We make servo drives and motors for machine builders, who order them from our catalogue. We need an AC servo motor with a holding brake and position feedback for heavy feed axes, including vertical ones.

1. Rating: 4.4 kW from our 200 V three-phase drive. 28.4 N m continuous at 1500 rpm, 71.1 N m peak, top speed 3000 rpm.
2. It must fit existing machines: flange 180 mm square, spigot 114.3 h7 and 3.2 mm high, four holes for M12 on a 200 mm circle with the bolt heads behind the flange. Shaft end 35 mm diameter by 76 mm, reaching 79 mm from the mounting face, with a keyway for a 10 x 8 key and an M12 end thread.
3. Shaft load: 1470 N radial at the tip and 490 N axial, for 20,000 hours at rated speed.
4. Run-out of the mounting face to the shaft: 0.05 mm at most.
5. With power off, the brake holds 40 N m. It releases on 90 V DC, also when that sags by a tenth. It never stops a moving load in normal use.
6. Feedback: 8192 lines a turn, two channels and index, 5 V line driver, plus rotor position at power-on. It must read correctly cold, hot and under shaft load.
7. Our stock cables mate with MS3102A24-10P (power and brake) and MS3102A20-29P (feedback).
8. IP67 except at the shaft, where customers may add a 45 x 62 oil seal. No fan; still air up to 40 °C.
9. At most 400 mm long with the shaft, 160 mm above the shaft axis, and 32 kg.
10. Feedback and brake can be replaced without disturbing the winding.
11. 4,000 a year. This is a premium product: life and accuracy come before cost, but cost still counts. We are a motor works with press and machine shops and few skilled winders. We will pay for dies and small moulds, but not for a large high-pressure mould that serves only this size.

## Design

**What the ratings ask**

1. *Torque.* 28.4 N m at 157 rad/s is 4.46 kW. The peak is 2.5 times the continuous torque, so heat sizes the motor for the first and magnetic saturation for the second.

2. *Shaft load.* The front bearing's centre lies 102.5 mm behind the shaft tip, and the bearings are 189.5 mm apart. The front one carries 1470 x 292 / 189.5 = 2265 N, or about 2.3 kN with the rotor's weight. The rear one carries about 0.8 kN.

**Filling the 180 mm square with torque**

3. *Direct drive.* A smaller motor with a 3:1 reducer would have to turn at 9000 rpm for 3000 rpm out, and it adds backlash. The rotor shaft is therefore the output.

4. *Rotor and stator.* The rotor is 95 mm over its sleeve, and the stack is 105 mm long (210 sheets of 0.5 mm). Continuous shear at the rotor surface is 28.4 / (2π x 0.0475² x 0.105) = 19 kPa, which I accept for a motor without a fan. The mechanical gap is 1 mm. Eight poles of neodymium arcs are bonded on. At 3000 rpm a 25 g arc pulls outward with about 110 N, or 0.15 MPa on its bond, and a 0.5 mm stainless sleeve encloses them all. Half of the rotor sheets lie turned over, which steps the poles by 2.5 degrees against cogging.

5. *Winding.* 36 slots hold 36 equal coils of 16 turns, wound on a former and drawn in. One coil pattern suits a small winding team. Three coils in series give 48 turns a phase, in four parallel paths. I estimate 0.91 N m per ampere. At 3000 rpm that induces 0.91 / √3 x 314 = 165 V between lines, below the 200 V supply.

6. *Frame.* A pressure-cast frame would need a large mould of its own, which the brief rules out. A finned 6063 extrusion gives straight fins on three sides and is sawn, then trued to 157 mm. Its corners are cut back, so each M12 bolt has 13 mm from its centre to the frame.

7. *Holding the stator.* The frame is shrunk on with 0.25 mm of interference. At 170 °C its bore grows by 155 x 23.4e-6 x 150 = 0.54 mm and slips over. At 100 °C, 0.11 mm of grip remains and holds about twelve times the peak torque, so no key or set screw is needed. Shrinking pulls the frame out of round, so registers and end faces are cut afterwards, true to the stator's bore.

**Carrying the shaft**

8. *Front bearing.* A 6209 is rated at about 33 kN. A forward pull of 490 N adds to the 120 N of the rear wave washer, so the equivalent load is 0.56 x 2.3 + 2 x 0.61 = 2.5 kN. (33 / 2.5)³ million turns at 1500 rpm is about 25,000 hours. The rear bearing, rated at about 19 kN, carries a third of the load and lasts longer. The front bearing also locates the rotor, clamped between a flange shoulder and the bearing plate.

9. *Rear bearing.* A 6206 slides in a steel liner, because shaft and housing grow differently. In bare aluminium its ring would gain 62 x 11.4e-6 x 80 = 0.06 mm of play when hot. A wave washer presses it forward with 120 N.

10. *Shaft.* The shaft is C45. Counting only the 30 mm left under the output keyway, 1470 N at a 65 mm lever gives 36 MPa in bending, and peak torque adds 13 MPa in shear. The keyway's end about doubles the bending, to 72 MPa; C45 endures some 250 MPa in rotating bending.

**A brake wrapped round the rear bearing**

11. *Place.* A brake slim enough for the rear cover, with 35 mm mean friction radius, would need 40 / (2 x 0.25 x 0.035) = 2290 N of spring force, with less pole area to lift it. I put a brake with a 142 mm body round the bearing boss instead. Body and bearing overlap by 11 mm of length.

12. *Torque.* Each of sixteen springs has a rate of 16.6 N/mm and is compressed by 6 mm, which gives 1600 N together. Two faces at 55.1 mm mean radius and friction 0.25 hold 2 x 0.25 x 1600 x 0.0551 = 44 N m.

13. *Release.* The gap is 0.2 mm. I estimate a pull of 2500 N at 81 V with a hot coil, against 1650 N of springs fully lifted.

14. *Removal.* The friction disc's bore is 63.3 mm, so the brake comes off over the 62 mm bearing.

**Feedback that ignores heat and thrust**

15. *Own bearings.* The simple way is a code disc on the shaft and a sensor on the housing. Over 220 mm, steel and aluminium part by 220 x 11.4e-6 x 80 = 0.2 mm, half of the 0.4 mm optical gap, and thrust takes more. So the encoder rides on the shaft with two preloaded bearings of its own. A 0.3 mm spring plate stops it from turning but lets it move with the shaft.

16. *Signals.* 8192 lines at 50 turns a second is 410 kHz. The board compares each track with its complement, so a fading lamp does not shift the edges. For 0.15 s after power-on it is to send the rotor's pole position instead, from the disc's pole tracks. The line driver and the switching circuit for this are not in the program.

**Keeping water out and leads whole**

17. *Seals.* Three O-rings of 2 mm cord, each squeezed to 1.55 mm, seal both frame joints and the bearing plate. Gaskets lie under pedestal, lid, cover and receptacles. Bonded seals close the eight screw holes that lead inside.

18. *Leads.* Phase leads rise through a rubber-lined window, with slack round the end turns for soldering. The earth lead has its own screw in the frame. Brake leads end in a plug under the top lid. The encoder harness is looped so that it can be plugged with the cover held off.

**How each family is made**

- Frame: extruded, bored, tapped, trued after shrinking.
- Flange and brake housing: gravity die cast A356, whose tools cost less at this size; critical seats turned together.
- Bearing plate, pedestal, encoder cover and carrier: small pressure die castings in A380, with draft.
- Laminations: progressive dies, paid for by 840,000 sheets of each kind a year.
- Shaft, brake hub, brake body, spacers, bearing liner, disc hub: turned; shaft seats ground.
- Armature, brake plate, lid, spring plate: laser cut, so no dies.
- Friction disc: hot pressed with its spline, then faced.
- Slot liners and flat gaskets: die cut. Slot wedges and separators: cut from preformed strip. Pedestal gasket: moulded. Rotor end plates: stamped and bored. Rotor sleeve: sawn from thin tube. Brake springs: coiled.
- Bought: bearings, magnets, receptacles, seals, code disc, screws.

**Order of assembly**

1. Stack, line, wind and varnish the stator; shrink on the frame; true its ends.
2. Fit the pedestal; solder the leads to the power receptacle, then screw it on.
3. Build the rotor with the brake hub; balance, magnetise, press on the rear bearing.
4. Bolt on the flange with its bearing; draw the rotor in from the rear; fit circlip and bearing plate.
5. Build the brake on a centring arbor, screw it into the housing, slide the housing on and bolt it.
6. Join the brake plug and close the lid.
7. Fit the encoder, swing it to match the poles, tighten it and close the cover.

For service, with the cover off and the harness unplugged, the encoder comes off after one M4 and two M3 screws. Once the brake plug under the lid is parted, the brake leaves with the housing, and the winding stays untouched.

**Check against the brief**

- 1, ratings: sized for them, but the 71.1 N m peak isn't shown yet: saturation and demagnetisation of the hot magnets must be calculated. Peak torque, torque at 3000 rpm and heating are to be tested; I estimate the winding at 117 °C.
- 2, interfaces: met, with a 180 mm flange, spigot 114.3 -0.025/0 (h7 allows -0.035) by 3.2, 13.5 mm holes on 200, and a shaft end 35 x 76 reaching 79, with 10 mm keyway and M12 thread.
- 3, shaft loads and life: met by calculation, about 25,000 h against 20,000 with both loads at once; grease life to be worked out at the bearing's temperature and tested. Rearward thrust above 120 N shifts the rotor by about 0.2 mm. This stays open: the buyer must say whether the axes bear it, or the front bearing needs less play.
- 4, run-out: estimated just under 0.04 mm, but missed at the loosest fits. The two frame registers then put the rear bearing 0.055 mm off, which alone tilts the face by 180 x 0.055 / 189.5 = 0.052 mm, over the 0.05 allowed. They need closer limits; the result is to be tested. It relies on truing the frame after shrinking.
- 5, brake: 44 N m at friction 0.25. Below 0.23 it would miss 40, so torque and release at 81 V are to be tested; too little torque would call for stronger springs.
- 6, feedback: 8192 lines, met; line driver and pole position at power-on still need their circuit; accuracy hot and loaded to be tested.
- 7, receptacles: met, MS3102A24-10P and MS3102A20-29P.
- 8, IP67 and cooling: to be tested. The oil seal's seat is there. No temperature sensor is fitted, so the drive must guard against overload.
- 9, size and mass: met, with 355 mm of 400, 144 mm of 160 and about 28 kg of 32.
- 10, service: met; replacing the brake means removing and resetting the encoder.
- 11, cost: not costed. No large casting tool of the pressure kind is needed.

design.py (build123d, millimetres) builds the pieces and their assembly, and ends with product, the parts list, where each made piece names the folder of its shop programs. Its other words: bodies: what moves as one, the first standing still; joins: how the copies of a body hold; joints: a tree, each at 0 in the pose drawn; after: joints that move first; stops: copies that meet at the end of a range; springs: their two ends; cables: drawn only; order: each copy with the way it comes from, and how far; show: about six seconds of the product at work; stands: false if it is held, hung or bolted down; mounted: what a wall, door or bench holds; carries: the load of its use; yearly: how many are made in a year; spec: the ratings, loads, sizes and flows of such a product; drives: what moves each axis; tools: tool points with their payload; tolerances: datums, sizes and fits that matter, by piece. Part 1 of 3:

FILE: design.py
"""AC servo motor, 4.4 kW, 1500 rpm, 200 V, with holding brake and optical encoder."""
import functools
import math

from build123d import *

# Round pieces are built about z, which points rearward; their x is the near side and their y is up.
# A name that ends in _AT is a depth behind the mounting face.

# Front flange: 180 mm servo flange, spigot 114.3 h7, four holes for M12 on a 200 circle
FLANGE, FLANGE_T, FLANGE_R = 180, 18, 30
AXIS_H = FLANGE / 2
MOUNT_PCD, MOUNT_D = 200, 13.5
SPIGOT_D, SPIGOT_H = 114.3, 3.2
RELIEF_ID, RELIEF_OD, RELIEF_DEEP = 125, 155, 1
RECESS_D, RECESS_DEEP, RECESS_LEAD = 109, 8, (0.75, 2)
BOLT_PCD, BOLT_ANGLE, BOLT_HOLE, BOLT_SINK_D, BOLT_SINK = 184, 30, 11, 17.5, 11
HUB_D, HUB_END, HUB_BORE, HOLLOW_AT = 96, 37, 78, 15
REGISTER_L, FRONT_REGISTER, REAR_REGISTER, RIM_PLAY, PILOT_PLAY = 7, 153, 157, 0.1, 0.3
REGISTER_PLAY, IN_LINE = 0.01, 0.025  # a close fit at both ends of the frame, and the zone of registers and seats, keep the shaft square to the mounting face
SEAL_CORD, SEAL_DEEP, SEAL_W, SEAL_FROM = 2, 1.55, 2.7, 2  # O-ring grooves of both registers and of the bearing plate
STOCK, FINE_STOCK, DRAFT, LEAD_IN = 1.2, 0.4, 1.5, 0.5  # machining stock of gravity and pressure die castings, their draft, chamfer of the seats

# Bearing plate
PLATE_D, PLATE_FRONT = 106, -2
DISH_D, DISH_AT, OIL_SEAL_BORE, WEB_AT, WEB_T, PLATE_BORE = 73, 1, 62, 8, 2.5, 46
PLATE_PCD, PLATE_SINK_D, PLATE_SINK_AT = 94, 9.5, 4.5
PLATE_BACK = RECESS_DEEP - 0.2  # it stops short of the flange, so that its pilot clamps the bearing
POCKET_ID, POCKET_OD, POCKET_DEEP, POCKET_RIB, PLATE_BOSS = 79, 97, 5, 4.5, 14.5

# Bearings as bore, outside, width, inner land, outer land, ball: 6209 locates the rotor, 6206 floats
FRONT_BEARING, FRONT_BEARING_AT = (45, 85, 19, 57.5, 75, 12), 14
REAR_BEARING, REAR_BEARING_AT = (30, 62, 16, 40, 52, 9.5), 205
WAVE_WASHER = (52.3, 62, 0.7, 2.8, 4)  # bore, outside, strip, fitted height, gap
BEARING_LINER_D, BEARING_LINER_FIT, FLOAT_PLAY = 66, 0.09, 0.02  # the 6206 slides in a steel liner, which is at least 0.02 tight at 100 C
LIP_SEAL_OD, LIP_SEAL_W, LIP_SEAL_STOP = 30, 5, (24, 1)  # behind the bearing, against brake dust; bore and thickness of its shoulder

# Washers as bore, outside, thickness
M10_LOCK, M4_LOCK, M3_LOCK, M3_WASHER, SHIM = (10.2, 16, 2.5), (4.1, 7.6, 0.9), (3.1, 5.6, 1), (3.2, 7, 0.5), (15, 21, 0.5)
BONDED_SEAL, BONDED_WEB, BONDED_LIP = (5.7, 9, 1), 6.8, 0.15  # under each screw whose hole leads inside

# Frame
FRAME_L, FRAME_HALF, SHOULDER, CORNER = 157, 89, 55, 68
FRAME_END_AT = FLANGE_T + FRAME_L
FIN_PITCH, FIN_T, FIN_GAPS, FIN_ROOT_R, FIN_DEEP, FIN_SHALLOW = 7.6, 3, 14, 82.5, 11, 2.8
STRIP_HALF, TRACK_W, TRACK_DEEP = 28.5, 5, 3
FLUTE_PITCH, FLUTE_W, FLUTE_DEEP = 1.6, 1, 0.45
WINDOW_AT, WINDOW_L, WINDOW_W, WINDOW_R, WINDOW_DEEP = 150, 16, 21, 4.5, 14  # way for the leads

# Stator: 36 slots, two-layer lap winding
STATOR_AT, SHEETS, SHEET_T = 42, 210, 0.5
STACK_L = SHEETS * SHEET_T
STATOR_OD, STATOR_BORE = 155, 97
SHRINK_FIT = 0.25  # the frame goes on at 170 C; at 100 C it is still 0.11 tight, and holds twelve times the peak torque
TRUING_STOCK, TRUED_ZONE = 0.3, 0.04  # left on the frame's registers and rear face until it is shrunk on, and the zone that the registers are then cut within
SLOTS, TOOTH_W, SLOT_MOUTH, SLOT_IN, SLOT_OUT = 36, 4.6, 2.4, 49.8, 69
WELDS, WELD_NOTCH, WELD_ANGLE = 6, 6, 35
LINER_T, LINER_CUFF, VARNISH = 0.25, 2, 0.04
CAP_T, CAP_LEG, CAP_BEND = 0.35, 3, 0.35  # wedges and separators are channels whose legs lap the liner
SEPARATOR_R = 60.5  # between the layers of each third slot, where two phases meet
COIL_SPAN, END_TURN, END_TURN_R, TAPE_W, TAPE_T = 4, 22, 69.5, 5, 0.4

# Rotor: eight poles in four rows; half of the sheets lie turned over, which steps the poles by half a period of the cogging
POLES, MAGNET_ROWS, MAGNET_L, MAGNET_T, MAGNET_ARC, SKEW = 8, 4, 26, 4.3, 38, 1.25
CORE_OD, CORE_SEAT, CORE_FIT, BOND = 85, 50, 0.05, 0.05
POLE_RIB_W, POLE_RIB_H = 5, 1  # the magnets lie between these ribs
PUTTY_HOLES, PUTTY_D, PUTTY_PCD = 12, 10, 72  # pockets for balancing putty, up to 90 g mm in each end plate
CORE_KEY_W, CORE_KEY_H = 6, 2.5
SLEEVE_OD, SLEEVE_T, SLEEVE_BOND, END_PLATE_T = 95, 0.5, 0.15, 3
END_PLATE_D = SLEEVE_OD - 2 * SLEEVE_T - 2 * SLEEVE_BOND
END_PLATE_BORE = CORE_SEAT + CORE_FIT - 0.09  # still 0.03 tight at 120 C
ROTOR_AT, ROTOR_L = STATOR_AT - END_PLATE_T, STACK_L + 2 * END_PLATE_T

# Shaft: end 35 +0.01/0 x 76, keyway for a 10 x 8 key, end thread M12
REACH, SHAFT_D, SHAFT_END_L, SHOULDER_R, KEYWAY_L, KEY_W, KEY_H, KEYWAY_DEEP, KEY_ANGLE = 79, 35, 76, 1, 65, 10, 8, 5, -33
SEAT_FIT = 0.01  # k5 under the bearings
RUN_OUT = 0.02  # of the end and the journals
LAND_D, COLLAR_D, NECK_D, HUB_SEAT, SEAL_SEAT, STUB_D = 44.9, 55, 44, 35, 20, 10
CORE_SEAT_END, STUB_AT, SHAFT_END_AT, END_CENTRE, STUB_CENTRE = 152, 229.3, 248.8, 14, 5.5
PIN_D, PIN_L, PIN_AT, PIN_TIP, PIN_HOLE_DEEP = 3, 8, STUB_AT + 2, 6.9, 7  # in line with the keyways; it clocks and drives the encoder's hub
PIN_FIT = 0.02  # its hole is reamed under size, so that every m6 pin is tight
# DIN 471 as groove, thickness, back, lug, width of the groove, holes
FRONT_CLIP, HUB_CLIP, ENCODER_CLIP = (42.5, 1.75, 4.7, 6.7, 1.85, 2.5), (33, 1.5, 3.9, 5.6, 1.6, 2.5), (14.3, 1, 2.2, 3.6, 1.1, 1.7)

# Brake housing
HOUSING_L, HOUSING_PLATE, HOUSING_WALL, HOUSING_BORE, PAD_END = 47, 5, 6, 150, 55
BARREL_R, BARREL_ROOT_R, BARREL_FIN_R, BARREL_EDGE, BARREL_FINS = 86, 80.5, 88, 5, 11
LUG_L, LUG_W = 40, 24
RIB_IN, RIB_OUT, RIB_BLEND, LUG_BLEND = 28, 45, 3, 2
BOSS_D, FLOOR_D = 73, 144  # rear bearing boss, and seat of the brake
MOAT_ID, MOAT_OD, MOAT_DEEP = 38, 64, 3  # room in the pad for the encoder's spring plate to flex
SPOT_D, SPOT_DEEP = 10, 1  # flats for the seals of the brake's screws
LID, LID_AT, LID_T, LID_SCREWS, TONGUE_W, HATCH, HATCH_DEEP = 42, 197, 1.5, 32, 28, 24, 18
GASKET_SHEET, GASKET_T = 1, 0.8  # as cut, and as clamped

# Holding brake: 1600 N of springs hold 44 N m at a friction value of 0.25; at 81 V and 120 C the coil pulls 2500 N across the gap
BRAKE_D, BRAKE_BORE, BRAKE_L, BRAKE_GAP = 142, BOSS_D + 0.25, 22, 0.2  # the bearing boss centres it
BRAKE_AT = FRAME_END_AT + HOUSING_L - HOUSING_WALL - BRAKE_L
GROOVE_ID, GROOVE_OD, GROOVE_DEEP = 95, 123, 16.5
WRAP_T, WRAP_PLAY, POTTING, POTTING_SUNK = 0.4, 0.2, 0.6, 0.3  # tape all round the coil, resin beside it and over it
BRAKE_PCD, SPACERS, SPACER_D, SPACER_BORE, NOTCH_W = 132.5, 6, 9, 5.3, 9.6
BRAKE_MOUNT_ANGLES = (30, 150, 210, 330)
SPRINGS, SPRING_PCD, SPRING_D, SPRING_WIRE, SPRING_POCKET, SPRING_DEEP = 16, 84, 7.6, 1.3, 8, 17
SPRING_COILS, SPRING_FREE = 7, 23.2
ARMATURE_T, ARMATURE_BORE, DISC_T, DISC_D = 7.6, 72, 6, 122.4  # the spacers keep the disc within 0.55 of the axis
BRAKE_PLATE_D, BRAKE_PLATE_BORE, BRAKE_PLATE_T, SINK_D = 146, 80, 4.6, 11.2
LINING_ID, DISC_RELIEF, DISC_STOCK = 98, 0.5, 0.3
LEAD_WAY_W, LEAD_WAY_R = 14, 67.5  # notch in plate and armature, by which the brake's supply leads reach the hatch
ARMATURE_AT = BRAKE_AT - BRAKE_GAP - ARMATURE_T
DISC_AT = ARMATURE_AT - DISC_T
BRAKE_PLATE_AT = DISC_AT - BRAKE_PLATE_T
SPLINE_MODULE, SPLINE_TEETH, SPLINE_PLAY, SPLINE_DRAFT, SPLINE_LEAD = 2, 33, 0.2, 0.15, 1.5  # wide enough for the brake to come off over the rear bearing
BRAKE_HUB_AT, BRAKE_HUB_L, HUB_KEY_L, HUB_KEYWAY = 171, 23, 22, 20.8
OUTLET_D, OUTLET_BORE, OUTLET_AT = 6, 4, 10  # hole and sleeve for the coil's leads
BRAKE_PLUG, BRAKE_PLUG_Y = (6, 4, 6), 8  # each half of the in-line pair, which sticks under the lid and lifts out with it

# Pedestal and receptacles: MIL-DTL-5015 box receptacles, shell 24 (1-1/2-18 UNEF) and shell 20 (1-1/4-18 UNEF)
POWER_AT, PEDESTAL_H, PEDESTAL_FOOT, PEDESTAL_TOP = 139, 30, 49, 45.5
PEDESTAL_FLOOR, PEDESTAL_ROOM, PEDESTAL_BOSS = 4, 40.5, 6.4
PEDESTAL_SCREWS, EARTH_STUD, EARTH_WAY = (16, 30), (13, 0), (18, 10)  # the earth lead is screwed to the bare frame, through a slot in the floor
POWER = dict(flange=44.5, holes=34.9, hole=3.7, thread=38.1, high=21, bore=33, rear=33, pin=3.6, tip=20, key=270)
SIGNAL = dict(flange=38.1, holes=29.4, hole=3.2, thread=31.75, high=18.5, bore=26.5, rear=25, pin=1.6, tip=12, key=180)
SOCKET_FLANGE_T, SOCKET_REAR, SOCKET_CUP, SOCKET_PITCH = 2.5, 7, 4, 25.4 / 18
LABEL, LABEL_AT, BACK_LABEL_Y, LABEL_T = (38, 28), 66, 6, 0.2

# Encoder cover
PAD_AT = FRAME_END_AT + PAD_END
COVER_AT = PAD_AT + GASKET_T
COVER_L, COVER_R, COVER_WALL, COVER_FOOT_T = 45, 44, 3, 6
FOOT_W, FOOT_H, FOOT_R, COVER_SCREWS = 98, 64, 46.5, (85, 50)
TOWER_W, TOWER_H, TOWER_BLEND, TOWER_ROOM, TOWER_CEILING, SIGNAL_AT = 40, 66, 6, 35, 60.5, 255
TOWER_SEAT, TOWER_HOLE, TOWER_HOLE_DEEP = TOWER_H - 1, 26, 9.5
TOWER_RAIL_W, TOWER_RAIL_H = 5, 3.5  # rails under the ceiling keep the receptacle's threads blind
COVER_FIN_PITCH, COVER_FINS, COVER_RIB_ANGLES, COVER_RIB_R = 8, 5, (39, 46, 53), 46.2

# Encoder, 8192 lines: it rides on the shaft on two preloaded bearings of its own, and a spring plate keeps it from turning,
# so that heat, thrust and the play of the motor's bearings leave the disc centred and 0.4 from the mask
SPRING_PLATE_T, SPRING_RING_R, SPRING_RING_W, SPRING_PAD_D, SPRING_NECK, SPRING_EAR_W = 0.3, 26.5, 2, 8, 9, 7.4
EAR_R, EAR_ANGLES, PHASING = 36.5, (30, 210), 8  # the slots of its ears let the encoder swing so many degrees each way, to set it to the poles
CARRIER_AT = PAD_AT + SPRING_PLATE_T
CARRIER_D, CARRIER_FOOT_D, CARRIER_FOOT_H, CARRIER_TOP = 64, 7, 4.5, 8
CARRIER_BOSS_D, CARRIER_BOSS_FROM, CARRIER_BOSS_TO = 30, 4, 15
ENCODER_BEARING, BEARING_FLANGE, SMALL_LEAD, GLUE_PLAY = (15, 24, 5, 17.9, 21.8, 2.4), (26, 1.1), 0.3, 0.02
ENCODER_WAVE = (15.3, 18.6, 0.25, 1, 0)
POST_PCD, POST_D, POST_LOBE, POST_H, POST_ANGLES = 66, 7.5, 11, 24, (60, 180, 300)
TRACK_R, LAMP_D, LAMP_L, LAMP_BOSS_D, LAMP_BOSS_H = 24, 5.5, 6, 10, 17.5
CODE_D, CODE_BORE, CODE_T, CODE_PLAY = 54, 16, 1, 0.2  # the play lets the disc be centred by its lines
DISC_HUB_D, DISC_HUB_WEB, DISC_SEAT_T, DISC_HUB_COLLAR, DISC_HUB_COLLAR_L = 26, 3, 1.5, 18.5, 2.4
DISC_HUB_BORE_L, PIN_SLOT_W, PIN_SLOT_L = 20, PIN_D + 0.04, 3.8
CODE_AT = STUB_AT + DISC_HUB_BORE_L
SENSOR, MASK_T = (7, 9, 2.6), 1
BOARD_D, BOARD_T, BOARD_HOLE, BOARD_SCREW_HOLE = 74, 1.6, 12, 3.2
BOARD_AT = CARRIER_AT + POST_H
HEADER, HEADER_PINS, HEADER_PITCH, LAMP_HEADER, BOARD_NOTCH = (-2, 23), 9, 2, (27, -10), 7
EAR_NOTCH_W, EAR_NOTCH_R = 18, 32.6  # a straight driver reaches the ears' screws past the board

# Blind threads as size, depth of thread, depth of drilling
END_THREAD, STUB_THREAD, BOLT_THREAD, PLATE_THREAD, BRAKE_THREAD = (12, 25, 32), (4, 10.5, 14), (10, 27, 33), (5, 9, 11), (5, 13, 15.5)
PEDESTAL_THREAD, PAD_THREAD, LID_THREAD, POWER_THREAD, SIGNAL_THREAD, POST_THREAD = (4, 8.5, 10), (4, 9.5, 11), (3, 8, 10), (3, 8, 10), (3, 5.5, 6.5), (3, 7.5, 9.5)
EARTH_THREAD, EAR_THREAD = (4, 7.5, 9), (3, 8.5, 10)

PITCH = {3: 0.5, 4: 0.7, 5: 0.8, 10: 1.5, 12: 1.75}
TAP_DRILL = {3: 2.5, 4: 3.3, 5: 4.2, 10: 8.5, 12: 10.2}
CLEARANCE = {3: 3.4, 4: 4.5, 5: 5.5}
HEAD = {3: (5.5, 2.5), 4: (7, 3), 5: (8.5, 4), 10: (16, 8)}  # ISO 4762 as head and key
SLOPE = math.tan(math.radians(DRAFT))
CUT = Mode.SUBTRACT
BASE = (Align.CENTER, Align.CENTER, Align.MIN)


def polar(r, angle):
    return r * math.cos(math.radians(angle)), r * math.sin(math.radians(angle))


def circle_of(pcd, count, start=0):
    return [polar(pcd / 2, start + 360 * k / count) for k in range(count)]


def corners(w, h, x=0, y=0):
    return [(x + a * w / 2, y + b * h / 2) for a, b in ((1, 1), (-1, 1), (-1, -1), (1, -1))]


QUARTERS = [Rot(0, 0, 90 * k) for k in range(4)]
BOLTS = circle_of(BOLT_PCD, 4, BOLT_ANGLE)
MOUNTS = circle_of(MOUNT_PCD, 4, 45)
PLATE_SCREWS = circle_of(PLATE_PCD, 4, 45)
SPACER_SPOTS = circle_of(BRAKE_PCD, SPACERS)
SPRING_SPOTS = circle_of(SPRING_PCD, SPRINGS, 15)
BRAKE_MOUNTS = [polar(BRAKE_PCD / 2, angle) for angle in BRAKE_MOUNT_ANGLES]
CARRIER_SPOTS = [polar(EAR_R, angle) for angle in EAR_ANGLES]
CARRIER_FEET = [polar(SPRING_RING_R, angle + 90) for angle in EAR_ANGLES]
POSTS = [polar(POST_PCD / 2, angle) for angle in POST_ANGLES]
WELD_SPOTS = circle_of(STATOR_OD, WELDS, WELD_ANGLE)
POWER_PINS = {letter: polar(9.5, POWER["key"] - 30 - 60 * k) for k, letter in enumerate("ABCDEF")} | {"G": (0, 0)}  # lettered clockwise from the key
SIGNAL_PINS = [(0, 0), *circle_of(9.2, 5), *circle_of(18, 11)]
FIN_GAP_YS = [FIN_PITCH * (k - (FIN_GAPS - 1) / 2) for k in range(FIN_GAPS)]


def section(points):
    """A half section of (radius, z) points, to be revolved about z; a third number rounds the corner."""
    with BuildSketch(Plane.XZ) as sketch:
        with BuildLine():
            Polyline(*[corner[:2] for corner in points], close=True)
        make_face()
        for r, z, rounding in [corner for corner in points if len(corner) == 3]:
            fillet(sketch.vertices().sort_by_distance((r, z, 0))[0], rounding)
    return sketch.sketch


def on_top(y):
    """The plane at height y of a round piece; its x points forward and its y to the far side."""
    return Plane((0, y, 0), x_dir=(0, 0, -1), z_dir=(0, 1, 0))


def blind_hole(d, depth, thread=0, thread_depth=0):
    """A drilled hole down from z = 0 with a 140 degree point; its thread is drawn at the major diameter."""
    mouth = [(thread / 2, 0), (thread / 2, -thread_depth), (d / 2, -thread_depth)] if thread else [(d / 2, 0)]
    with BuildPart() as hole:
        revolve(section([(0, 0), *mouth, (d / 2, -depth), (0, -depth - d / 2 * math.tan(math.radians(20)))]), Axis.Z)
    return hole.part


def tapped(size, thread_depth, depth):
    return blind_hole(TAP_DRILL[size], depth, size, thread_depth)


def drafted(sketch, length, taper=DRAFT, edge=0):
    """The sketch drawn up with draft, the edge of its small end rounded."""
    with BuildPart() as block:
        extrude(sketch, amount=length, taper=taper)
        if edge:
            fillet(block.faces().sort_by(Axis.Z)[-1].edges(), edge)
    return block.part


def core_pin(d, length):
    """A cored hole, up from z = 0."""
    with BuildPart() as pin:
        revolve(section([(0, 0), (d / 2, 0), (d / 2 - length * 1.5 * SLOPE, length, 0.6), (0, length)]), Axis.Z)
    return pin.part


def pad(w, h, r, x=0, y=0, z=0):
    with BuildSketch(Plane.XY.offset(z)) as sketch:
        with Locations((x, y)):
            RectangleRounded(w, h, r)
    return sketch.sketch


def register(d, z, way, play=REGISTER_PLAY):
    """Outline of a spigot with its O-ring groove, from its shoulder at z to its tip."""
    r = (d - play) / 2
    steps = [(r, 0), (r, SEAL_FROM), (d / 2 - SEAL_DEEP, SEAL_FROM), (d / 2 - SEAL_DEEP, SEAL_FROM + SEAL_W), (r, SEAL_FROM + SEAL_W), (r, REGISTER_L - LEAD_IN), (r - LEAD_IN, REGISTER_L)]
    return [(radius, z + way * along) for radius, along in steps]


# ---------------------------------------------------------------- front end
BEARING_R, BEARING_END = FRONT_BEARING[1] / 2, FRONT_BEARING_AT + FRONT_BEARING[2]
FLANGE_BORE = [(RECESS_D / 2 + RECESS_LEAD[0], -SPIGOT_H), (RECESS_D / 2, RECESS_LEAD[1] - SPIGOT_H), (RECESS_D / 2, RECESS_DEEP), (BEARING_R + LEAD_IN, RECESS_DEEP),
               (BEARING_R, RECESS_DEEP + LEAD_IN), (BEARING_R, BEARING_END), (HUB_BORE / 2, BEARING_END), (HUB_BORE / 2, HUB_END)]
FLANGE_FACE = [(SPIGOT_D / 2 - 0.3, -SPIGOT_H), (SPIGOT_D / 2, 0.3 - SPIGOT_H), (SPIGOT_D / 2, 0)]
FLANGE_BACK = register(FRONT_REGISTER, FLANGE_T, 1)


@functools.cache
def front_flange_casting():
    front, back, rim, tip = -SPIGOT_H - STOCK, FLANGE_T + STOCK, FRONT_REGISTER / 2 + STOCK, FLANGE_T + REGISTER_L + STOCK
    with BuildPart() as casting:
        extrude(pad(FLANGE, FLANGE, FLANGE_R, z=-STOCK), amount=back + STOCK, taper=DRAFT)
        revolve(section([(0, front), (SPIGOT_D / 2 + STOCK, front), (SPIGOT_D / 2 + STOCK + 0.3, -STOCK), (rim + 0.4, back), (rim, tip), (0, tip)]), Axis.Z)
        # the back is cored out round the bearing hub, to clear the end turns
        revolve(section([(72, tip), (71.5, HOLLOW_AT, 3), (HUB_D / 2 + 3.5, HOLLOW_AT, 4), (HUB_D / 2 + 2.5, tip)]), Axis.Z, mode=CUT)
        revolve(section([(0, tip), (HUB_D / 2 + 2.5, tip), (HUB_D / 2, HUB_END + STOCK), (0, HUB_END + STOCK)]), Axis.Z)
        revolve(section([(0, front), (RECESS_D / 2 - STOCK, front), (RECESS_D / 2 - STOCK - 0.5, RECESS_DEEP - STOCK), (BEARING_R - STOCK, RECESS_DEEP - STOCK), (BEARING_R - STOCK - 0.9, BEARING_END - STOCK),
                         (HUB_BORE / 2 - STOCK - 0.3, BEARING_END - STOCK), (HUB_BORE / 2 - STOCK, HUB_END + STOCK), (0, HUB_END + STOCK)]), Axis.Z, mode=CUT)
    return casting.part


def make_front_flange():
    with BuildPart() as flange:
        add(front_flange_casting())
        revolve(section([(0, -10), (FLANGE, -10), (FLANGE, 0), *FLANGE_FACE[::-1], *FLANGE_BORE, (HUB_D, HUB_END), (HUB_D, HUB_END + 5), (0, HUB_END + 5)]), Axis.Z, mode=CUT)
        revolve(section([(FLANGE, FLANGE_T), *FLANGE_BACK, (65, FLANGE_T + REGISTER_L), (65, HUB_END), (FLANGE, HUB_END)]), Axis.Z, mode=CUT)
        with BuildSketch():
            Circle(RELIEF_OD / 2)
            Circle(RELIEF_ID / 2, mode=CUT)
        extrude(amount=RELIEF_DEEP, mode=CUT)  # relief, so that the face bears at its rim
        with Locations(*MOUNTS):
            Hole(MOUNT_D / 2)
        with Locations(*BOLTS):
            Hole(BOLT_HOLE / 2)
            Cylinder(BOLT_SINK_D / 2, BOLT_SINK, align=BASE, mode=CUT)
        with Locations(*[Location((x, y, RECESS_DEEP), (180, 0, 0)) for x, y in PLATE_SCREWS]):
            add(tapped(*PLATE_THREAD), mode=CUT)
    return flange.part


PLATE_STEP, PLATE_PILOT_R = PLATE_BACK - REGISTER_L, BEARING_R - PILOT_PLAY / 2
PLATE_REGISTER = register(RECESS_D, PLATE_STEP, 1, RIM_PLAY)
PLATE_RIM = [(PLATE_D / 2, PLATE_FRONT), (PLATE_D / 2, PLATE_STEP), *PLATE_REGISTER,
             (PLATE_PILOT_R, PLATE_BACK), (PLATE_PILOT_R, FRONT_BEARING_AT - LEAD_IN), (PLATE_PILOT_R - LEAD_IN, FRONT_BEARING_AT)]
PLATE_HOLE = [(OIL_SEAL_BORE / 2 + LEAD_IN, DISH_AT), (OIL_SEAL_BORE / 2, DISH_AT + LEAD_IN), (OIL_SEAL_BORE / 2, WEB_AT), (PLATE_BORE / 2, WEB_AT), (PLATE_BORE / 2, WEB_AT + WEB_T)]


def plate_pocket():
    """One pocket of the ring, between a rib and a screw boss."""
    with BuildPart() as pocket:
        for z, less in ((PLATE_FRONT, 0), (PLATE_FRONT + POCKET_DEEP, 0.7)):
            with BuildSketch(Plane.XY.offset(z)) as arc:
                Circle(POCKET_OD / 2 - less)
                Circle(POCKET_ID / 2 + less, mode=CUT)
                rib, boss = POCKET_RIB / 2 + less, (PLATE_BOSS / 2 + less) * math.sqrt(2)
                Polygon((rib + boss, rib), (PLATE_D, rib), (PLATE_D, PLATE_D - boss), align=None, mode=Mode.INTERSECT)
                fillet(arc.vertices(), 2.4 - less)
        loft(ruled=True)
        fillet(pocket.faces().sort_by(Axis.Z)[-1].edges(), 1)
    return pocket.part


@functools.cache
def bearing_plate_casting():
    rim, pilot, bore = RECESS_D / 2 + FINE_STOCK, BEARING_R + FINE_STOCK, OIL_SEAL_BORE / 2 - FINE_STOCK
    back, web = PLATE_BACK + FINE_STOCK, WEB_AT + WEB_T
    outside = [(DISH_D / 2, PLATE_FRONT), (PLATE_D / 2 + FINE_STOCK, PLATE_FRONT), (rim, PLATE_STEP - FINE_STOCK), (rim + 0.3, back), (pilot + 0.3, back, 0.6), (pilot, FRONT_BEARING_AT + FINE_STOCK)]
    cored = [(BEARING_R - 3.5, FRONT_BEARING_AT + FINE_STOCK), (BEARING_R - 4.2, 4.5, 1.2), (bore + 3.6, 4.5, 1.2), (bore + 3.1, web, 1)]
    inside = [(PLATE_BORE / 2 - 0.7, web), (PLATE_BORE / 2 - FINE_STOCK, WEB_AT - FINE_STOCK), (bore - 0.4, WEB_AT - FINE_STOCK, 0.6), (bore, DISH_AT), (DISH_D / 2 - 1, DISH_AT, 0.8)]
    with BuildPart() as casting:
        revolve(section(outside + cored + inside), Axis.Z)
        with Locations(*QUARTERS):
            add(plate_pocket(), mode=CUT)
            add(plate_pocket().mirror(Plane.XZ), mode=CUT)
        with Locations(*[(x, y, PLATE_FRONT) for x, y in PLATE_SCREWS]):
            add(core_pin(PLATE_SINK_D - 2 * FINE_STOCK, PLATE_SINK_AT - PLATE_FRONT - FINE_STOCK), mode=CUT)
    return casting.part


def make_bearing_plate():
    with BuildPart() as plate:
        add(bearing_plate_casting())
        revolve(section([(PLATE_D, PLATE_FRONT), *PLATE_RIM, (0, FRONT_BEARING_AT), (0, 20), (PLATE_D, 20)]), Axis.Z, mode=CUT)
        revolve(section([(0, DISH_AT), *PLATE_HOLE, (0, WEB_AT + WEB_T)]), Axis.Z, mode=CUT)  # seat for an optional 45 x 62 oil seal
        with Locations(*[(x, y, PLATE_FRONT) for x, y in PLATE_SCREWS]):
            Hole(CLEARANCE[5] / 2)
            Cylinder(PLATE_SINK_D / 2, PLATE_SINK_AT - PLATE_FRONT, align=BASE, mode=CUT)
    return plate.part


# ---------------------------------------------------------------- frame
def frame_outline():
    """A square with notched corners, which leave room for the mounting bolts."""
    quarter = [(FRAME_HALF, SHOULDER), (CORNER, SHOULDER), (SHOULDER, CORNER), (SHOULDER, FRAME_HALF)]
    with BuildSketch() as outline:
        with BuildLine():
            Polyline(*[Vector(point).rotate(Axis.Z, 90 * k) for k in range(4) for point in quarter], close=True)
        make_face()
        fillet(outline.vertices(), 1)
    return outline.sketch


def flutes(a, b):
    """Places for the fine grooves along the straight from a to b."""
    a, b = Vector(a), Vector(b)
    count, way = int((b - a).length / FLUTE_PITCH), (b - a).normalized()
    return [Location((a + b) / 2 + way * FLUTE_PITCH * (k - (count - 1) / 2), math.degrees(math.atan2(way.Y, way.X))) for k in range(count)]


@functools.cache
def frame_section():
    gap = FIN_PITCH - FIN_T
    with BuildSketch() as gaps:
        for y in FIN_GAP_YS:
            beside_bolt = abs(y) + gap / 2 > BOLTS[0][1] - 8
            root = FRAME_HALF - FIN_SHALLOW if beside_bolt else max(math.sqrt(FIN_ROOT_R**2 - y**2), FRAME_HALF - FIN_DEEP)
            with Locations((root + FIN_DEEP, y)):
                SlotOverall(2 * FIN_DEEP, gap)
    with BuildSketch() as profile:
        add(frame_outline())
        for side in (0, 180, 270):  # fins on both sides, and on the underside
            add(gaps.sketch.rotate(Axis.Z, side), mode=CUT)
        tips = [v for v in profile.vertices() if min(abs(v.X), abs(v.Y)) < SHOULDER - 2]
        fillet([v for v in tips if abs(max(abs(v.X), abs(v.Y)) - FRAME_HALF) < 0.01], 0.45)
        with Locations(*[(side * (STRIP_HALF + TRACK_W / 2), FRAME_HALF) for side in (1, -1)]):
            RectangleRounded(TRACK_W, 2 * TRACK_DEEP, 1, mode=CUT)
        notch = flutes((FRAME_HALF - 1, SHOULDER), (CORNER + 1, SHOULDER)) + flutes((CORNER - 0.5, SHOULDER + 0.5), (SHOULDER + 0.5, CORNER - 0.5)) + flutes((SHOULDER, CORNER + 1), (SHOULDER, FRAME_HALF - 1))
        tops = [place for side in (1, -1) for place in flutes((side * (STRIP_HALF + TRACK_W + 0.5), FRAME_HALF), (side * (SHOULDER - 4), FRAME_HALF))]
        with Locations(*[quarter * place for quarter in QUARTERS for place in notch], *tops):
            Polygon((FLUTE_W / 2, 0), (0, FLUTE_DEEP), (-FLUTE_W / 2, 0), (0, -FLUTE_DEEP), align=None, mode=CUT)
    return profile.sketch


FRAME_BORE = [(FRONT_REGISTER / 2 + LEAD_IN, 0), (FRONT_REGISTER / 2, 1.5), (FRONT_REGISTER / 2, STATOR_AT - FLANGE_T), ((STATOR_OD - SHRINK_FIT) / 2, STATOR_AT - FLANGE_T),
              ((STATOR_OD - SHRINK_FIT) / 2, FRAME_L - REGISTER_L - 4), (REAR_REGISTER / 2, FRAME_L - REGISTER_L - 1), (REAR_REGISTER / 2, FRAME_L - 1.5), (REAR_REGISTER / 2 + LEAD_IN, FRAME_L)]


def make_frame():
    with BuildPart() as frame:
        extrude(frame_section(), amount=FRAME_L)
        revolve(section([(0, 0), *FRAME_BORE, (0, FRAME_L)]), Axis.Z, mode=CUT)
        with Locations(*[Location((x, y, z), (turn, 0, 0)) for x, y in BOLTS for z, turn in ((0, 180), (FRAME_L, 0))]):
            add(tapped(*BOLT_THREAD), mode=CUT)
        with BuildSketch(on_top(FRAME_HALF)):
            with Locations((FLANGE_T - WINDOW_AT, 0)):
                RectangleRounded(WINDOW_L, WINDOW_W, WINDOW_R)
        extrude(amount=-WINDOW_DEEP, mode=CUT)
        with Locations(on_top(FRAME_HALF)):
            with Locations(*corners(*PEDESTAL_SCREWS, FLANGE_T - POWER_AT)):
                add(tapped(*PEDESTAL_THREAD), mode=CUT)
            with Locations((FLANGE_T - POWER_AT + EARTH_STUD[0], EARTH_STUD[1])):
                add(tapped(*EARTH_THREAD), mode=CUT)
    return frame.part


# ---------------------------------------------------------------- brake housing
HOUSING_FLOOR = HOUSING_L - HOUSING_WALL
SEAT_FROM = REAR_BEARING_AT - FRAME_END_AT
BEARING_LINER_L = REAR_BEARING[2] + WAVE_WASHER[3]
SEAT_TO, LIP_SEAL_TO = SEAT_FROM + BEARING_LINER_L, PAD_END - LIP_SEAL_STOP[1]
HOUSING_FACE = register(REAR_REGISTER, 0, -1)
HOUSING_SEAT = [(BEARING_LINER_D / 2 + LEAD_IN, SEAT_FROM), (BEARING_LINER_D / 2, SEAT_FROM + LEAD_IN), (BEARING_LINER_D / 2, SEAT_TO), (LIP_SEAL_OD / 2 + LEAD_IN, SEAT_TO), (LIP_SEAL_OD / 2, SEAT_TO + 2 * LEAD_IN),
                (LIP_SEAL_OD / 2, LIP_SEAL_TO), (LIP_SEAL_STOP[0] / 2, LIP_SEAL_TO), (LIP_SEAL_STOP[0] / 2, PAD_END)]


def cover_foot(z=0, grow=0.0):
    """Outline of the joint between brake housing and encoder cover."""
    with BuildSketch(Plane.XY.offset(z)) as foot:
        Circle(FOOT_R + grow)
        Rectangle(FOOT_W + 2 * grow, FOOT_H + 2 * grow)
        Rectangle(TOWER_W + 2 * grow, TOWER_H + grow, align=(Align.CENTER, Align.MIN))
        fillet(foot.vertices(), 2.5)
    return foot.sketch


def barrel_fins():
    """The fins of one side, in line with those of the frame and bevelled at the rear."""
    rows = [(HOUSING_PLATE, BARREL_FIN_R, 3.8), (HOUSING_L - BARREL_EDGE, BARREL_FIN_R - 0.7, 2.8), (HOUSING_L, BARREL_FIN_R - 0.7 - BARREL_EDGE, 2.6)]
    with BuildPart() as fins:
        for gap in FIN_GAP_YS[:BARREL_FINS]:
            y = gap + 0.5 - FIN_PITCH / 2
            tips = [math.sqrt(r**2 - y**2) for _, r, _ in rows]
            loft([pad(tip - SHOULDER + 2, t, 0.8, (tip + SHOULDER - 2) / 2, y, z) for tip, (z, _, t) in zip(tips, rows)], ruled=True)
    return fins.part


@functools.cache
def brake_housing_casting():
    inner, boss, seat, seal, stop = HOUSING_BORE / 2, BOSS_D / 2 + STOCK, BEARING_LINER_D / 2 - STOCK, LIP_SEAL_OD / 2 - STOCK, LIP_SEAL_STOP[0] / 2 - STOCK
    tip, floor, top = -REGISTER_L - STOCK, HOUSING_FLOOR - STOCK, PAD_END + STOCK
    with BuildPart() as shoulder:
        revolve(section([(0, HOUSING_PLATE), (BARREL_R + 0.3, HOUSING_PLATE), (BARREL_R - 0.4, HOUSING_L - BARREL_EDGE), (BARREL_R - 0.4 - BARREL_EDGE, HOUSING_L), (0, HOUSING_L)]), Axis.Z)
        with Locations((RIB_OUT - 5, SHOULDER - 5)):
            Box(FRAME_HALF, FRAME_HALF, HOUSING_L, align=Align.MIN, mode=Mode.INTERSECT)
    with BuildPart() as casting:
        extrude(frame_outline().moved(Pos(0, 0, -STOCK)), amount=HOUSING_PLATE + STOCK, taper=1)
        revolve(section([(0, HOUSING_PLATE), (BARREL_ROOT_R + 0.4, HOUSING_PLATE), (BARREL_ROOT_R - 0.7, HOUSING_L), (0, HOUSING_L)]), Axis.Z)
        add(shoulder.part)
        with Locations(*[Rot(0, 0, side) for side in (0, 180, 270)]):
            add(barrel_fins())
        lug_x, lug_y = FRAME_HALF - 0.2 - LUG_W * 0.75, SHOULDER - 0.2 - LUG_W / 2
        with Locations(*QUARTERS):
            add(drafted(pad(LUG_W * 1.5, LUG_W, 2, lug_x, lug_y, HOUSING_PLATE), LUG_L - HOUSING_PLATE, 0.8, 1))
        add(drafted(pad(RIB_OUT - RIB_IN + 1, 26, 2, (RIB_IN + RIB_OUT) / 2, FRAME_HALF - 13.2, HOUSING_PLATE), HOUSING_L - HOUSING_PLATE, 0.8, 1))
        for spot, blend in (((RIB_OUT, math.sqrt(BARREL_R**2 - RIB_OUT**2)), RIB_BLEND), ((math.sqrt(BARREL_R**2 - SHOULDER**2), SHOULDER), LUG_BLEND)):
            fillet(casting.edges().sort_by_distance((*spot, HOUSING_L / 2))[0], blend)  # where rib and lug meet the barrel
        add(drafted(pad(LID + 1, 18, 1, 0, FRAME_HALF + 1.7 - 9, -STOCK), LID_AT - FRAME_END_AT + LID / 2 + STOCK, 0.8))  # seat of the lid
        extrude(cover_foot(HOUSING_L, 0.3), amount=top - HOUSING_L, taper=2)
        revolve(section([(0, tip), (REAR_REGISTER / 2 + STOCK, tip), (REAR_REGISTER / 2 + STOCK + 0.3, -STOCK), (0, -STOCK)]), Axis.Z)
        revolve(section([(0, tip), (inner + 0.5, tip), (inner - 0.8, floor, 2), (boss + 0.4, floor, 2), (boss, SEAT_FROM - STOCK), (seat, SEAT_FROM - STOCK), (seat - 0.7, SEAT_TO - STOCK),
                         (seal, SEAT_TO - STOCK), (seal - 0.3, LIP_SEAL_TO - STOCK), (stop, LIP_SEAL_TO - STOCK), (stop + 0.2, top), (0, top)]), Axis.Z, mode=CUT)
        revolve(section([(MOAT_ID / 2, top), (MOAT_ID / 2 + 0.3, PAD_END - MOAT_DEEP, 1), (MOAT_OD / 2 - 0.3, PAD_END - MOAT_DEEP, 1), (MOAT_OD / 2, top)]), Axis.Z, mode=CUT)
    return casting.part


def make_brake_housing():
    hatch = FRAME_END_AT - LID_AT
    with BuildPart() as housing:
        add(brake_housing_casting())
        revolve(section([(FLANGE, 0), *HOUSING_FACE, (0, -REGISTER_L), (0, -20), (FLANGE, -20)]), Axis.Z, mode=CUT)
        revolve(section([(0, 0), (FLOOR_D / 2, 0), (FLOOR_D / 2, HOUSING_FLOOR), (BOSS_D / 2, HOUSING_FLOOR), (BOSS_D / 2, SEAT_FROM), *HOUSING_SEAT, (FLANGE, PAD_END), (FLANGE, 70), (0, 70)]), Axis.Z, mode=CUT)
        with Locations(*BOLTS):
            Hole(BOLT_HOLE / 2)
        with Locations(*[(x, y, HOUSING_L - SPOT_DEEP) for x, y in BRAKE_MOUNTS]):
            Hole(CLEARANCE[5] / 2)
            Cylinder(SPOT_D / 2, SPOT_DEEP, align=BASE, mode=CUT)
        with Locations(*[(x, y, PAD_END) for x, y in corners(*COVER_SCREWS)]):
            add(tapped(*PAD_THREAD), mode=CUT)
        with Locations(*[(x, y, PAD_END) for x, y in CARRIER_SPOTS]):
            add(tapped(*EAR_THREAD), mode=CUT)
        with BuildSketch(on_top(FRAME_HALF)):
            Rectangle(FLANGE, FLANGE)
        extrude(amount=5, mode=CUT)
        with BuildSketch(on_top(FRAME_HALF)):
            with Locations((hatch, 0)):
                RectangleRounded(HATCH, HATCH, WINDOW_R)
        extrude(amount=-HATCH_DEEP, mode=CUT)  # hatch for the brake's plug and its slack leads
        with Locations(on_top(FRAME_HALF)):
            with Locations(*corners(LID_SCREWS, LID_SCREWS, hatch)):
                add(tapped(*LID_THREAD), mode=CUT)
    return housing.part


BEARING_LINER_R, FLOAT_R = (BEARING_LINER_D + BEARING_LINER_FIT) / 2, (REAR_BEARING[1] + FLOAT_PLAY) / 2
BEARING_LINER_OUTSIDE = [(BEARING_LINER_R, 0), (BEARING_LINER_R, BEARING_LINER_L - LEAD_IN), (BEARING_LINER_R - LEAD_IN, BEARING_LINER_L)]
BEARING_LINER_INSIDE = [(FLOAT_R + 2 * LEAD_IN, 0), (FLOAT_R, 2 * LEAD_IN), (FLOAT_R, BEARING_LINER_L)]


def make_bearing_liner():
    with BuildPart() as liner:
        revolve(section(BEARING_LINER_OUTSIDE + BEARING_LINER_INSIDE[::-1]), Axis.Z)
    return liner.part


LID_TONGUE = LID_AT - POWER_AT - PEDESTAL_FOOT / 2 - 0.5


def lid_outline():
    with BuildSketch() as outline:
        Rectangle(LID, LID)
        Rectangle(LID_TONGUE, TONGUE_W, align=(Align.MIN, Align.CENTER))
        fillet(outline.vertices(), 2)
        with Locations(*corners(LID_SCREWS, LID_SCREWS)):
            Circle(CLEARANCE[3] / 2, mode=CUT)
    return outline.sketch


def make_lid():
    with BuildPart() as lid:
        extrude(lid_outline(), amount=LID_T)
    return lid.part


def make_lid_gasket():
    with BuildPart() as gasket:
        with BuildSketch():
            add(lid_outline())
            RectangleRounded(HATCH, HATCH, WINDOW_R, mode=CUT)
        extrude(amount=GASKET_SHEET)
    return gasket.part


# ---------------------------------------------------------------- pedestal
PEDESTAL_WINDOW = (POWER_AT - WINDOW_AT, 0)
PEDESTAL_LEAN = math.degrees(math.atan((PEDESTAL_FOOT - PEDESTAL_TOP) / 2 / PEDESTAL_H))
EARTH_ANGLE = math.degrees(math.atan2(POWER_PINS["D"][1] - EARTH_STUD[1], POWER_PINS["D"][0] - EARTH_STUD[0]))
BUSH, BUSH_UP, BUSH_DOWN = (WINDOW_L - 1.8, WINDOW_W - 0.8, WINDOW_R), 4.5, 9
SKIRT_L, SKIRT_AT = 4, STATOR_AT + STACK_L + 1  # behind the stack the bush runs on into the bore


def pedestal_room(z):
    """The opening under the power receptacle, with a boss in each corner."""
    with BuildSketch(Plane.XY.offset(z)) as room:
        Rectangle(PEDESTAL_ROOM, PEDESTAL_ROOM)
        with Locations(*corners(POWER["holes"] + PEDESTAL_BOSS, POWER["holes"] + PEDESTAL_BOSS)):
            RectangleRounded(2 * PEDESTAL_BOSS, 2 * PEDESTAL_BOSS, PEDESTAL_BOSS / 2, mode=CUT)
        fillet([v for v in room.vertices() if max(abs(v.X), abs(v.Y)) > PEDESTAL_ROOM / 2 - 0.01], 2)
    return room.sketch


def earth_way(z=0):
    length, width = EARTH_WAY
    with BuildSketch(Plane.XY.offset(z)) as slot:
        with Locations(Vector(EARTH_STUD) + polar((length - width) / 2, EARTH_ANGLE)):
            SlotOverall(length, width, rotation=EARTH_ANGLE)
    return slot.sketch


@functools.cache
def pedestal_casting():
    with BuildPart() as casting:
        extrude(pad(PEDESTAL_FOOT, PEDESTAL_FOOT, 3.5), amount=PEDESTAL_H, taper=PEDESTAL_LEAN)
        extrude(pedestal_room(PEDESTAL_H), amount=PEDESTAL_FLOOR - PEDESTAL_H, taper=DRAFT, mode=CUT)
        fillet(casting.edges().group_by(Axis.Z)[1], 0.6)
        with Locations(*corners(POWER["holes"] + 2, POWER["holes"] + 2)):
            add(core_pin(6, PEDESTAL_H - POWER_THREAD[2] - 2), mode=CUT)  # the bosses are cored from below
        extrude(earth_way(PEDESTAL_FLOOR), amount=-PEDESTAL_FLOOR, taper=5, mode=CUT)
        extrude(pad(WINDOW_L - 1, WINDOW_W, WINDOW_R, *PEDESTAL_WINDOW, PEDESTAL_FLOOR), amount=-PEDESTAL_FLOOR, taper=5, mode=CUT)
    return casting.part


def make_pedestal():
    with BuildPart() as pedestal:
        add(pedestal_casting())
        with Locations(*corners(*PEDESTAL_SCREWS)):
            Hole(CLEARANCE[4] / 2)
        with Locations(*[(x, y, PEDESTAL_H) for x, y in corners(POWER["holes"], POWER["holes"])]):
            add(tapped(*POWER_THREAD), mode=CUT)
    return pedestal.part

def make_pedestal_gasket():
    with BuildPart() as gasket:
        with BuildSketch():
            RectangleRounded(PEDESTAL_FOOT, PEDESTAL_FOOT, 3.5)
            with Locations(*corners(*PEDESTAL_SCREWS)):
                Circle(CLEARANCE[4] / 2, mode=CUT)
            add(earth_way(), mode=CUT)
        extrude(amount=GASKET_SHEET)
        # a bush lines both windows and keeps the leads off their edges
        extrude(pad(*BUSH, *PEDESTAL_WINDOW, GASKET_SHEET), amount=BUSH_UP, taper=1)
        extrude(pad(*BUSH, *PEDESTAL_WINDOW), amount=-BUSH_DOWN, taper=1)
        extrude(pad(*[size - less for size, less in zip(BUSH, (2, 2, 1))], *PEDESTAL_WINDOW, GASKET_SHEET + BUSH_UP), amount=-BUSH_UP - GASKET_SHEET - BUSH_DOWN, taper=0.7, mode=CUT)
        with BuildSketch(Plane.XY.offset(-BUSH_DOWN)):
            add(gasket.faces().sort_by(Axis.Z)[0].moved(Pos(0, 0, BUSH_DOWN)))
            with Locations((POWER_AT - SKIRT_AT, 0)):
                Rectangle(WINDOW_L, WINDOW_W, align=(Align.MIN, Align.CENTER), mode=CUT)
        extrude(amount=SKIRT_L, dir=(0, 0, -1))
    return gasket.part


def socket_gasket(size):
    with BuildPart() as gasket:
        with BuildSketch():
            RectangleRounded(size["flange"], size["flange"], 3)
            Circle(size["rear"] / 2 + 0.5, mode=CUT)
            with Locations(*corners(size["holes"], size["holes"])):
                Circle(size["hole"] / 2, mode=CUT)
        extrude(amount=GASKET_SHEET)
    return gasket.part


def make_power_gasket():
    return socket_gasket(POWER)


def make_signal_gasket():
    return socket_gasket(SIGNAL)


def make_label():
    with BuildPart() as film:
        extrude(pad(*LABEL, 1), amount=LABEL_T)
    return film.part


# ---------------------------------------------------------------- encoder cover
def cover_fin(root, tip):
    """A fin along the cover, of wedge section, from x = root out to x = tip."""
    with BuildPart() as fin:
        for z, less in ((0, 0), (COVER_L, 0.45)):
            with BuildSketch(Plane.XY.offset(z)) as wedge:
                Polygon((root, less - 3), (tip - less, less - 1.2), (tip - less, 1.2 - less), (root, 3 - less), align=None)
                fillet(wedge.vertices().group_by(Axis.X)[-1], 0.7)
        loft(ruled=True)
    return fin.part


def cover_room(z):
    side, rail = TOWER_ROOM / 2, TOWER_CEILING - TOWER_RAIL_H
    half = [(side, 0), (side, rail), (side - TOWER_RAIL_W, rail), (side - TOWER_RAIL_W - TOWER_RAIL_H, TOWER_CEILING)]
    with BuildSketch(Plane.XY.offset(z)) as room:
        Circle(COVER_R - COVER_WALL)
        Polygon(*half, *[(-x, y) for x, y in half[::-1]], align=None)
        fillet(room.vertices(), 2.5)
    return room.sketch


@functools.cache
def encoder_cover_casting():
    with BuildSketch(Plane.XY.offset(COVER_FOOT_T)) as cup:
        Circle(COVER_R)
        Rectangle(TOWER_W - 0.4, TOWER_H - 0.2, align=(Align.CENTER, Align.MIN))
        fillet(cup.vertices().group_by(Axis.Y)[0], TOWER_BLEND)
        fillet(cup.vertices().group_by(Axis.Y)[-1], 2)
    with BuildPart() as casting:
        extrude(cover_foot(), amount=COVER_FOOT_T, taper=DRAFT)
        add(drafted(cup.sketch, COVER_L - COVER_FOOT_T, 0.8))
        for k in range(COVER_FINS):
            y = COVER_FIN_PITCH * (k - (COVER_FINS - 1) / 2)
            for side in (0, 180, 270):
                tip = FOOT_W / 2 - 0.3 if side != 270 else math.sqrt((FOOT_R + 2) ** 2 - y**2)
                with Locations(Rot(0, 0, side) * Pos(0, y)):
                    add(cover_fin(math.sqrt(COVER_R**2 - y**2) - 2.5, tip))
        with Locations(*[Rot(0, 0, turn + way * angle) for turn in (0, 180) for way in (1, -1) for angle in COVER_RIB_ANGLES]):
            add(cover_fin(COVER_R - 2.5, COVER_RIB_R))
        add(drafted(cover_room(0), COVER_L - COVER_WALL, edge=0.8), mode=CUT)
    return casting.part


def make_encoder_cover():
    middle = COVER_AT - SIGNAL_AT
    with BuildPart() as cover:
        add(encoder_cover_casting())
        with Locations(*corners(*COVER_SCREWS)):
            Hole(CLEARANCE[4] / 2)
        with BuildSketch(on_top(TOWER_SEAT)):
            Rectangle(FLANGE, FLANGE)
        extrude(amount=5, mode=CUT)  # seat of the receptacle
        with BuildSketch(on_top(TOWER_SEAT)):
            with Locations((middle, 0)):
                Circle(TOWER_HOLE / 2)
        extrude(amount=-TOWER_HOLE_DEEP, mode=CUT)
        with Locations(on_top(TOWER_SEAT)):
            with Locations(*corners(SIGNAL["holes"], SIGNAL["holes"], middle)):
                add(tapped(*SIGNAL_THREAD), mode=CUT)
    return cover.part


def make_cover_gasket():
    with BuildPart() as gasket:
        with BuildSketch():
            add(cover_foot())
            add(cover_room(0), mode=CUT)
            with Locations(*corners(*COVER_SCREWS)):
                Circle(CLEARANCE[4] / 2, mode=CUT)
        extrude(amount=GASKET_SHEET)
    return gasket.part


# ---------------------------------------------------------------- shaft
SHOULDER_AT = SHAFT_END_L - REACH
FRONT_GROOVE = (FRONT_CLIP[0], FRONT_BEARING_AT - FRONT_CLIP[4], FRONT_BEARING_AT)
HUB_GROOVE = (HUB_CLIP[0], BRAKE_HUB_AT + BRAKE_HUB_L, BRAKE_HUB_AT + BRAKE_HUB_L + HUB_CLIP[4])
# steps of the shaft as diameter, from, to
SHAFT_STEPS = [(SHAFT_D, -REACH, SHOULDER_AT), (LAND_D, SHOULDER_AT, FRONT_BEARING_AT - 1), (FRONT_BEARING[0] + SEAT_FIT, FRONT_BEARING_AT - 1, BEARING_END), (COLLAR_D, BEARING_END, ROTOR_AT),
               (CORE_SEAT + CORE_FIT, ROTOR_AT, CORE_SEAT_END), (NECK_D, CORE_SEAT_END, BRAKE_HUB_AT), (HUB_SEAT - 0.02, BRAKE_HUB_AT, REAR_BEARING_AT),
               (REAR_BEARING[0] + SEAT_FIT, REAR_BEARING_AT, REAR_BEARING_AT + REAR_BEARING[2] + 1), (SEAL_SEAT, REAR_BEARING_AT + REAR_BEARING[2] + 1, STUB_AT), (STUB_D - 0.02, STUB_AT, SHAFT_END_AT)]
SHAFT_SEATS = [step for step in SHAFT_STEPS if step[0] not in (COLLAR_D, NECK_D)]
# keyways as width, floor radius, from, to
KEYWAYS = [(KEY_W, SHAFT_D / 2 - KEYWAY_DEEP, -REACH - KEY_W, KEYWAY_L - REACH), (CORE_KEY_W, CORE_SEAT / 2 - CORE_KEY_H - 0.3, ROTOR_AT, CORE_SEAT_END + CORE_KEY_W),
           (KEY_W, HUB_SEAT / 2 - KEYWAY_DEEP, BRAKE_HUB_AT + 0.5, BRAKE_HUB_AT + 0.5 + HUB_KEY_L)]


def shaft_outline(stock=0.0):
    """Each step has a lead-in at the end from which its parts go on; stock is added to the seats."""
    points = []
    for step in SHAFT_STEPS:
        (d, start, end), more = step, stock * (step in SHAFT_SEATS)
        r, lead = d / 2 + more, LEAD_IN + more
        if step == SHAFT_STEPS[0]:  # it runs into the shoulder with a radius, which is ground from a chamfer
            points += [(r - lead, start), (r, start + lead), *([(r, end - SHOULDER_R), (d / 2 + SHOULDER_R, end)] if stock else [(r, end, SHOULDER_R)])]
        elif step == SHAFT_STEPS[2]:  # the land before it guides the bearing on
            points += [(r, start + LEAD_IN), (r, end)]
        elif end <= ROTOR_AT:
            points += [(r - lead, start), (r, start + lead), (r, end)]
        else:
            points += [(r, start), (r, end - lead), (r - lead, end)]
    return points


def centre_depth(d):
    return d / 2 / math.tan(math.radians(30))


def make_shaft():
    with BuildPart() as shaft:
        revolve(section([(0, -REACH), *shaft_outline(), (0, SHAFT_END_AT)]), Axis.Z)
        for d, start, end in (FRONT_GROOVE, HUB_GROOVE):
            revolve(section([(d / 2, start), (COLLAR_D, start), (COLLAR_D, end), (d / 2, end)]), Axis.Z, mode=CUT)
        for width, floor, start, end in KEYWAYS:
            with BuildSketch(Plane.YZ.offset(floor)):
                with Locations((0, (start + end) / 2)):
                    SlotOverall(end - start, width, rotation=90)
            extrude(amount=10, mode=CUT)
        with Locations(Location((0, 0, -REACH), (180, 0, 0))):
            add(tapped(*END_THREAD), mode=CUT)
        with Locations((0, 0, SHAFT_END_AT)):
            add(tapped(*STUB_THREAD), mode=CUT)
        with Locations(Location((STUB_D / 2, 0, PIN_AT), (0, 90, 0))):
            add(blind_hole(PIN_D - PIN_FIT, PIN_HOLE_DEEP), mode=CUT)
        for d, z, way in ((END_CENTRE, -REACH, 1), (STUB_CENTRE, SHAFT_END_AT, -1)):
            revolve(section([(0, z), (d / 2, z), (0, z + way * centre_depth(d))]), Axis.Z, mode=CUT)
    return shaft.part


# ---------------------------------------------------------------- stator
SLOT_HALF_ANGLE = math.radians(180 / SLOTS)


def slot_half(x):
    """Half the width of a slot at radius x; the teeth are parallel."""
    return x * math.tan(SLOT_HALF_ANGLE) - TOOTH_W / 2 / math.cos(SLOT_HALF_ANGLE)


SLOT_CENTRE = (SLOT_OUT + TOOTH_W / 2) / (1 + math.sin(SLOT_HALF_ANGLE))
SLOT_R = SLOT_OUT - SLOT_CENTRE


def slot_shape(start, less=0.0):
    """The round-bottomed slot from the radius start outward, smaller all round by less."""
    foot = (start, slot_half(start) - less / math.cos(SLOT_HALF_ANGLE))
    side = Vector(SLOT_CENTRE, 0) + polar(SLOT_R - less, 90 + 180 / SLOTS)
    with BuildSketch() as slot:
        with BuildLine():
            Polyline(side, foot, (foot[0], -foot[1]), (side.X, -side.Y))
            ThreePointArc((side.X, -side.Y), (SLOT_OUT - less, 0), side)
        make_face()
    return slot.sketch


def slot_with_mouth():
    with BuildSketch() as slot:
        add(slot_shape(SLOT_IN))
        with Locations((SLOT_IN, 0)):
            Rectangle(2 * (SLOT_IN - STATOR_BORE / 2 + 1), SLOT_MOUTH)
    return slot.sketch


def make_stator_lamination():
    with BuildPart() as sheet:
        with BuildSketch():
            Circle(STATOR_OD / 2)
            Circle(STATOR_BORE / 2, mode=CUT)
            with PolarLocations(0, SLOTS):
                add(slot_with_mouth(), mode=CUT)
            with Locations(*WELD_SPOTS):
                Circle(WELD_NOTCH / 2, mode=CUT)  # the seams that hold the stack lie in these notches
        extrude(amount=SHEET_T)
    return sheet.part


LINER_FROM, LINER_L = SLOT_IN + VARNISH, STACK_L + 2 * LINER_CUFF
SEPARATOR_FROM = SEPARATOR_R - CAP_T / 2


def make_slot_liner():
    with BuildPart() as liner:
        with BuildSketch():
            add(slot_shape(LINER_FROM, VARNISH))
            add(slot_shape(SLOT_IN, VARNISH + LINER_T), mode=CUT)
        extrude(amount=LINER_L)
    return liner.part


def channel(start, play=0.0):
    """Section of a wedge or separator: a web at the radius start, and legs outward along the liner; play makes it thicker all round."""
    with BuildSketch() as cap:
        for inset, bend, mode in ((-play, CAP_BEND + CAP_T, Mode.ADD), (CAP_T + play, CAP_BEND, CUT)):
            with BuildSketch(mode=mode) as wedge:
                half = [(x, slot_half(x) - (LINER_T + 2 * VARNISH + inset) / math.cos(SLOT_HALF_ANGLE)) for x in (start + inset, start + CAP_LEG + play)]
                Polygon(*[(x, -y) for x, y in half], *half[::-1], align=None)
                fillet(wedge.vertices().group_by(Axis.X)[0], bend)
    return cap.sketch


def make_slot_wedge():
    with BuildPart() as wedge:
        extrude(channel(LINER_FROM), amount=LINER_L)
    return wedge.part


def make_slot_separator():
    with BuildPart() as separator:
        extrude(channel(SEPARATOR_FROM), amount=LINER_L)
    return separator.part


def bundle(z, angle, inner, outer, in_slot=False):
    """Section of a coil's bundle of wires: as wide as the lined slot, or spread out in the end turns."""
    half = [(x, slot_half(x) - LINER_T - 2 * VARNISH if in_slot else 0.85 * x * math.tan(SLOT_HALF_ANGLE)) for x in (inner, outer)]
    with BuildSketch(Plane.XY.offset(z).rotated((0, 0, angle))) as wires:
        Polygon(*[(x, -y) for x, y in half], *half[::-1], align=None)
        fillet(wires.vertices(), 0.9 if in_slot and outer < SLOT_CENTRE else SLOT_R - 0.8 if in_slot else 1.8)
    return wires.sketch


KNUCKLE, LAYER_GAP = 6, 0.3
COIL_SIDES = [(-1, (LINER_FROM + CAP_T + VARNISH, SEPARATOR_R - LAYER_GAP), (54.5, 61.8)), (1, (SEPARATOR_R + LAYER_GAP, SLOT_OUT - 0.8), (62.4, END_TURN_R))]  # way round, radii in the slot, radii at the knuckle
STRAIGHT, KNUCKLE_FROM, HALF_SPAN = LINER_CUFF + 0.5, END_TURN - KNUCKLE, COIL_SPAN * 180 / SLOTS
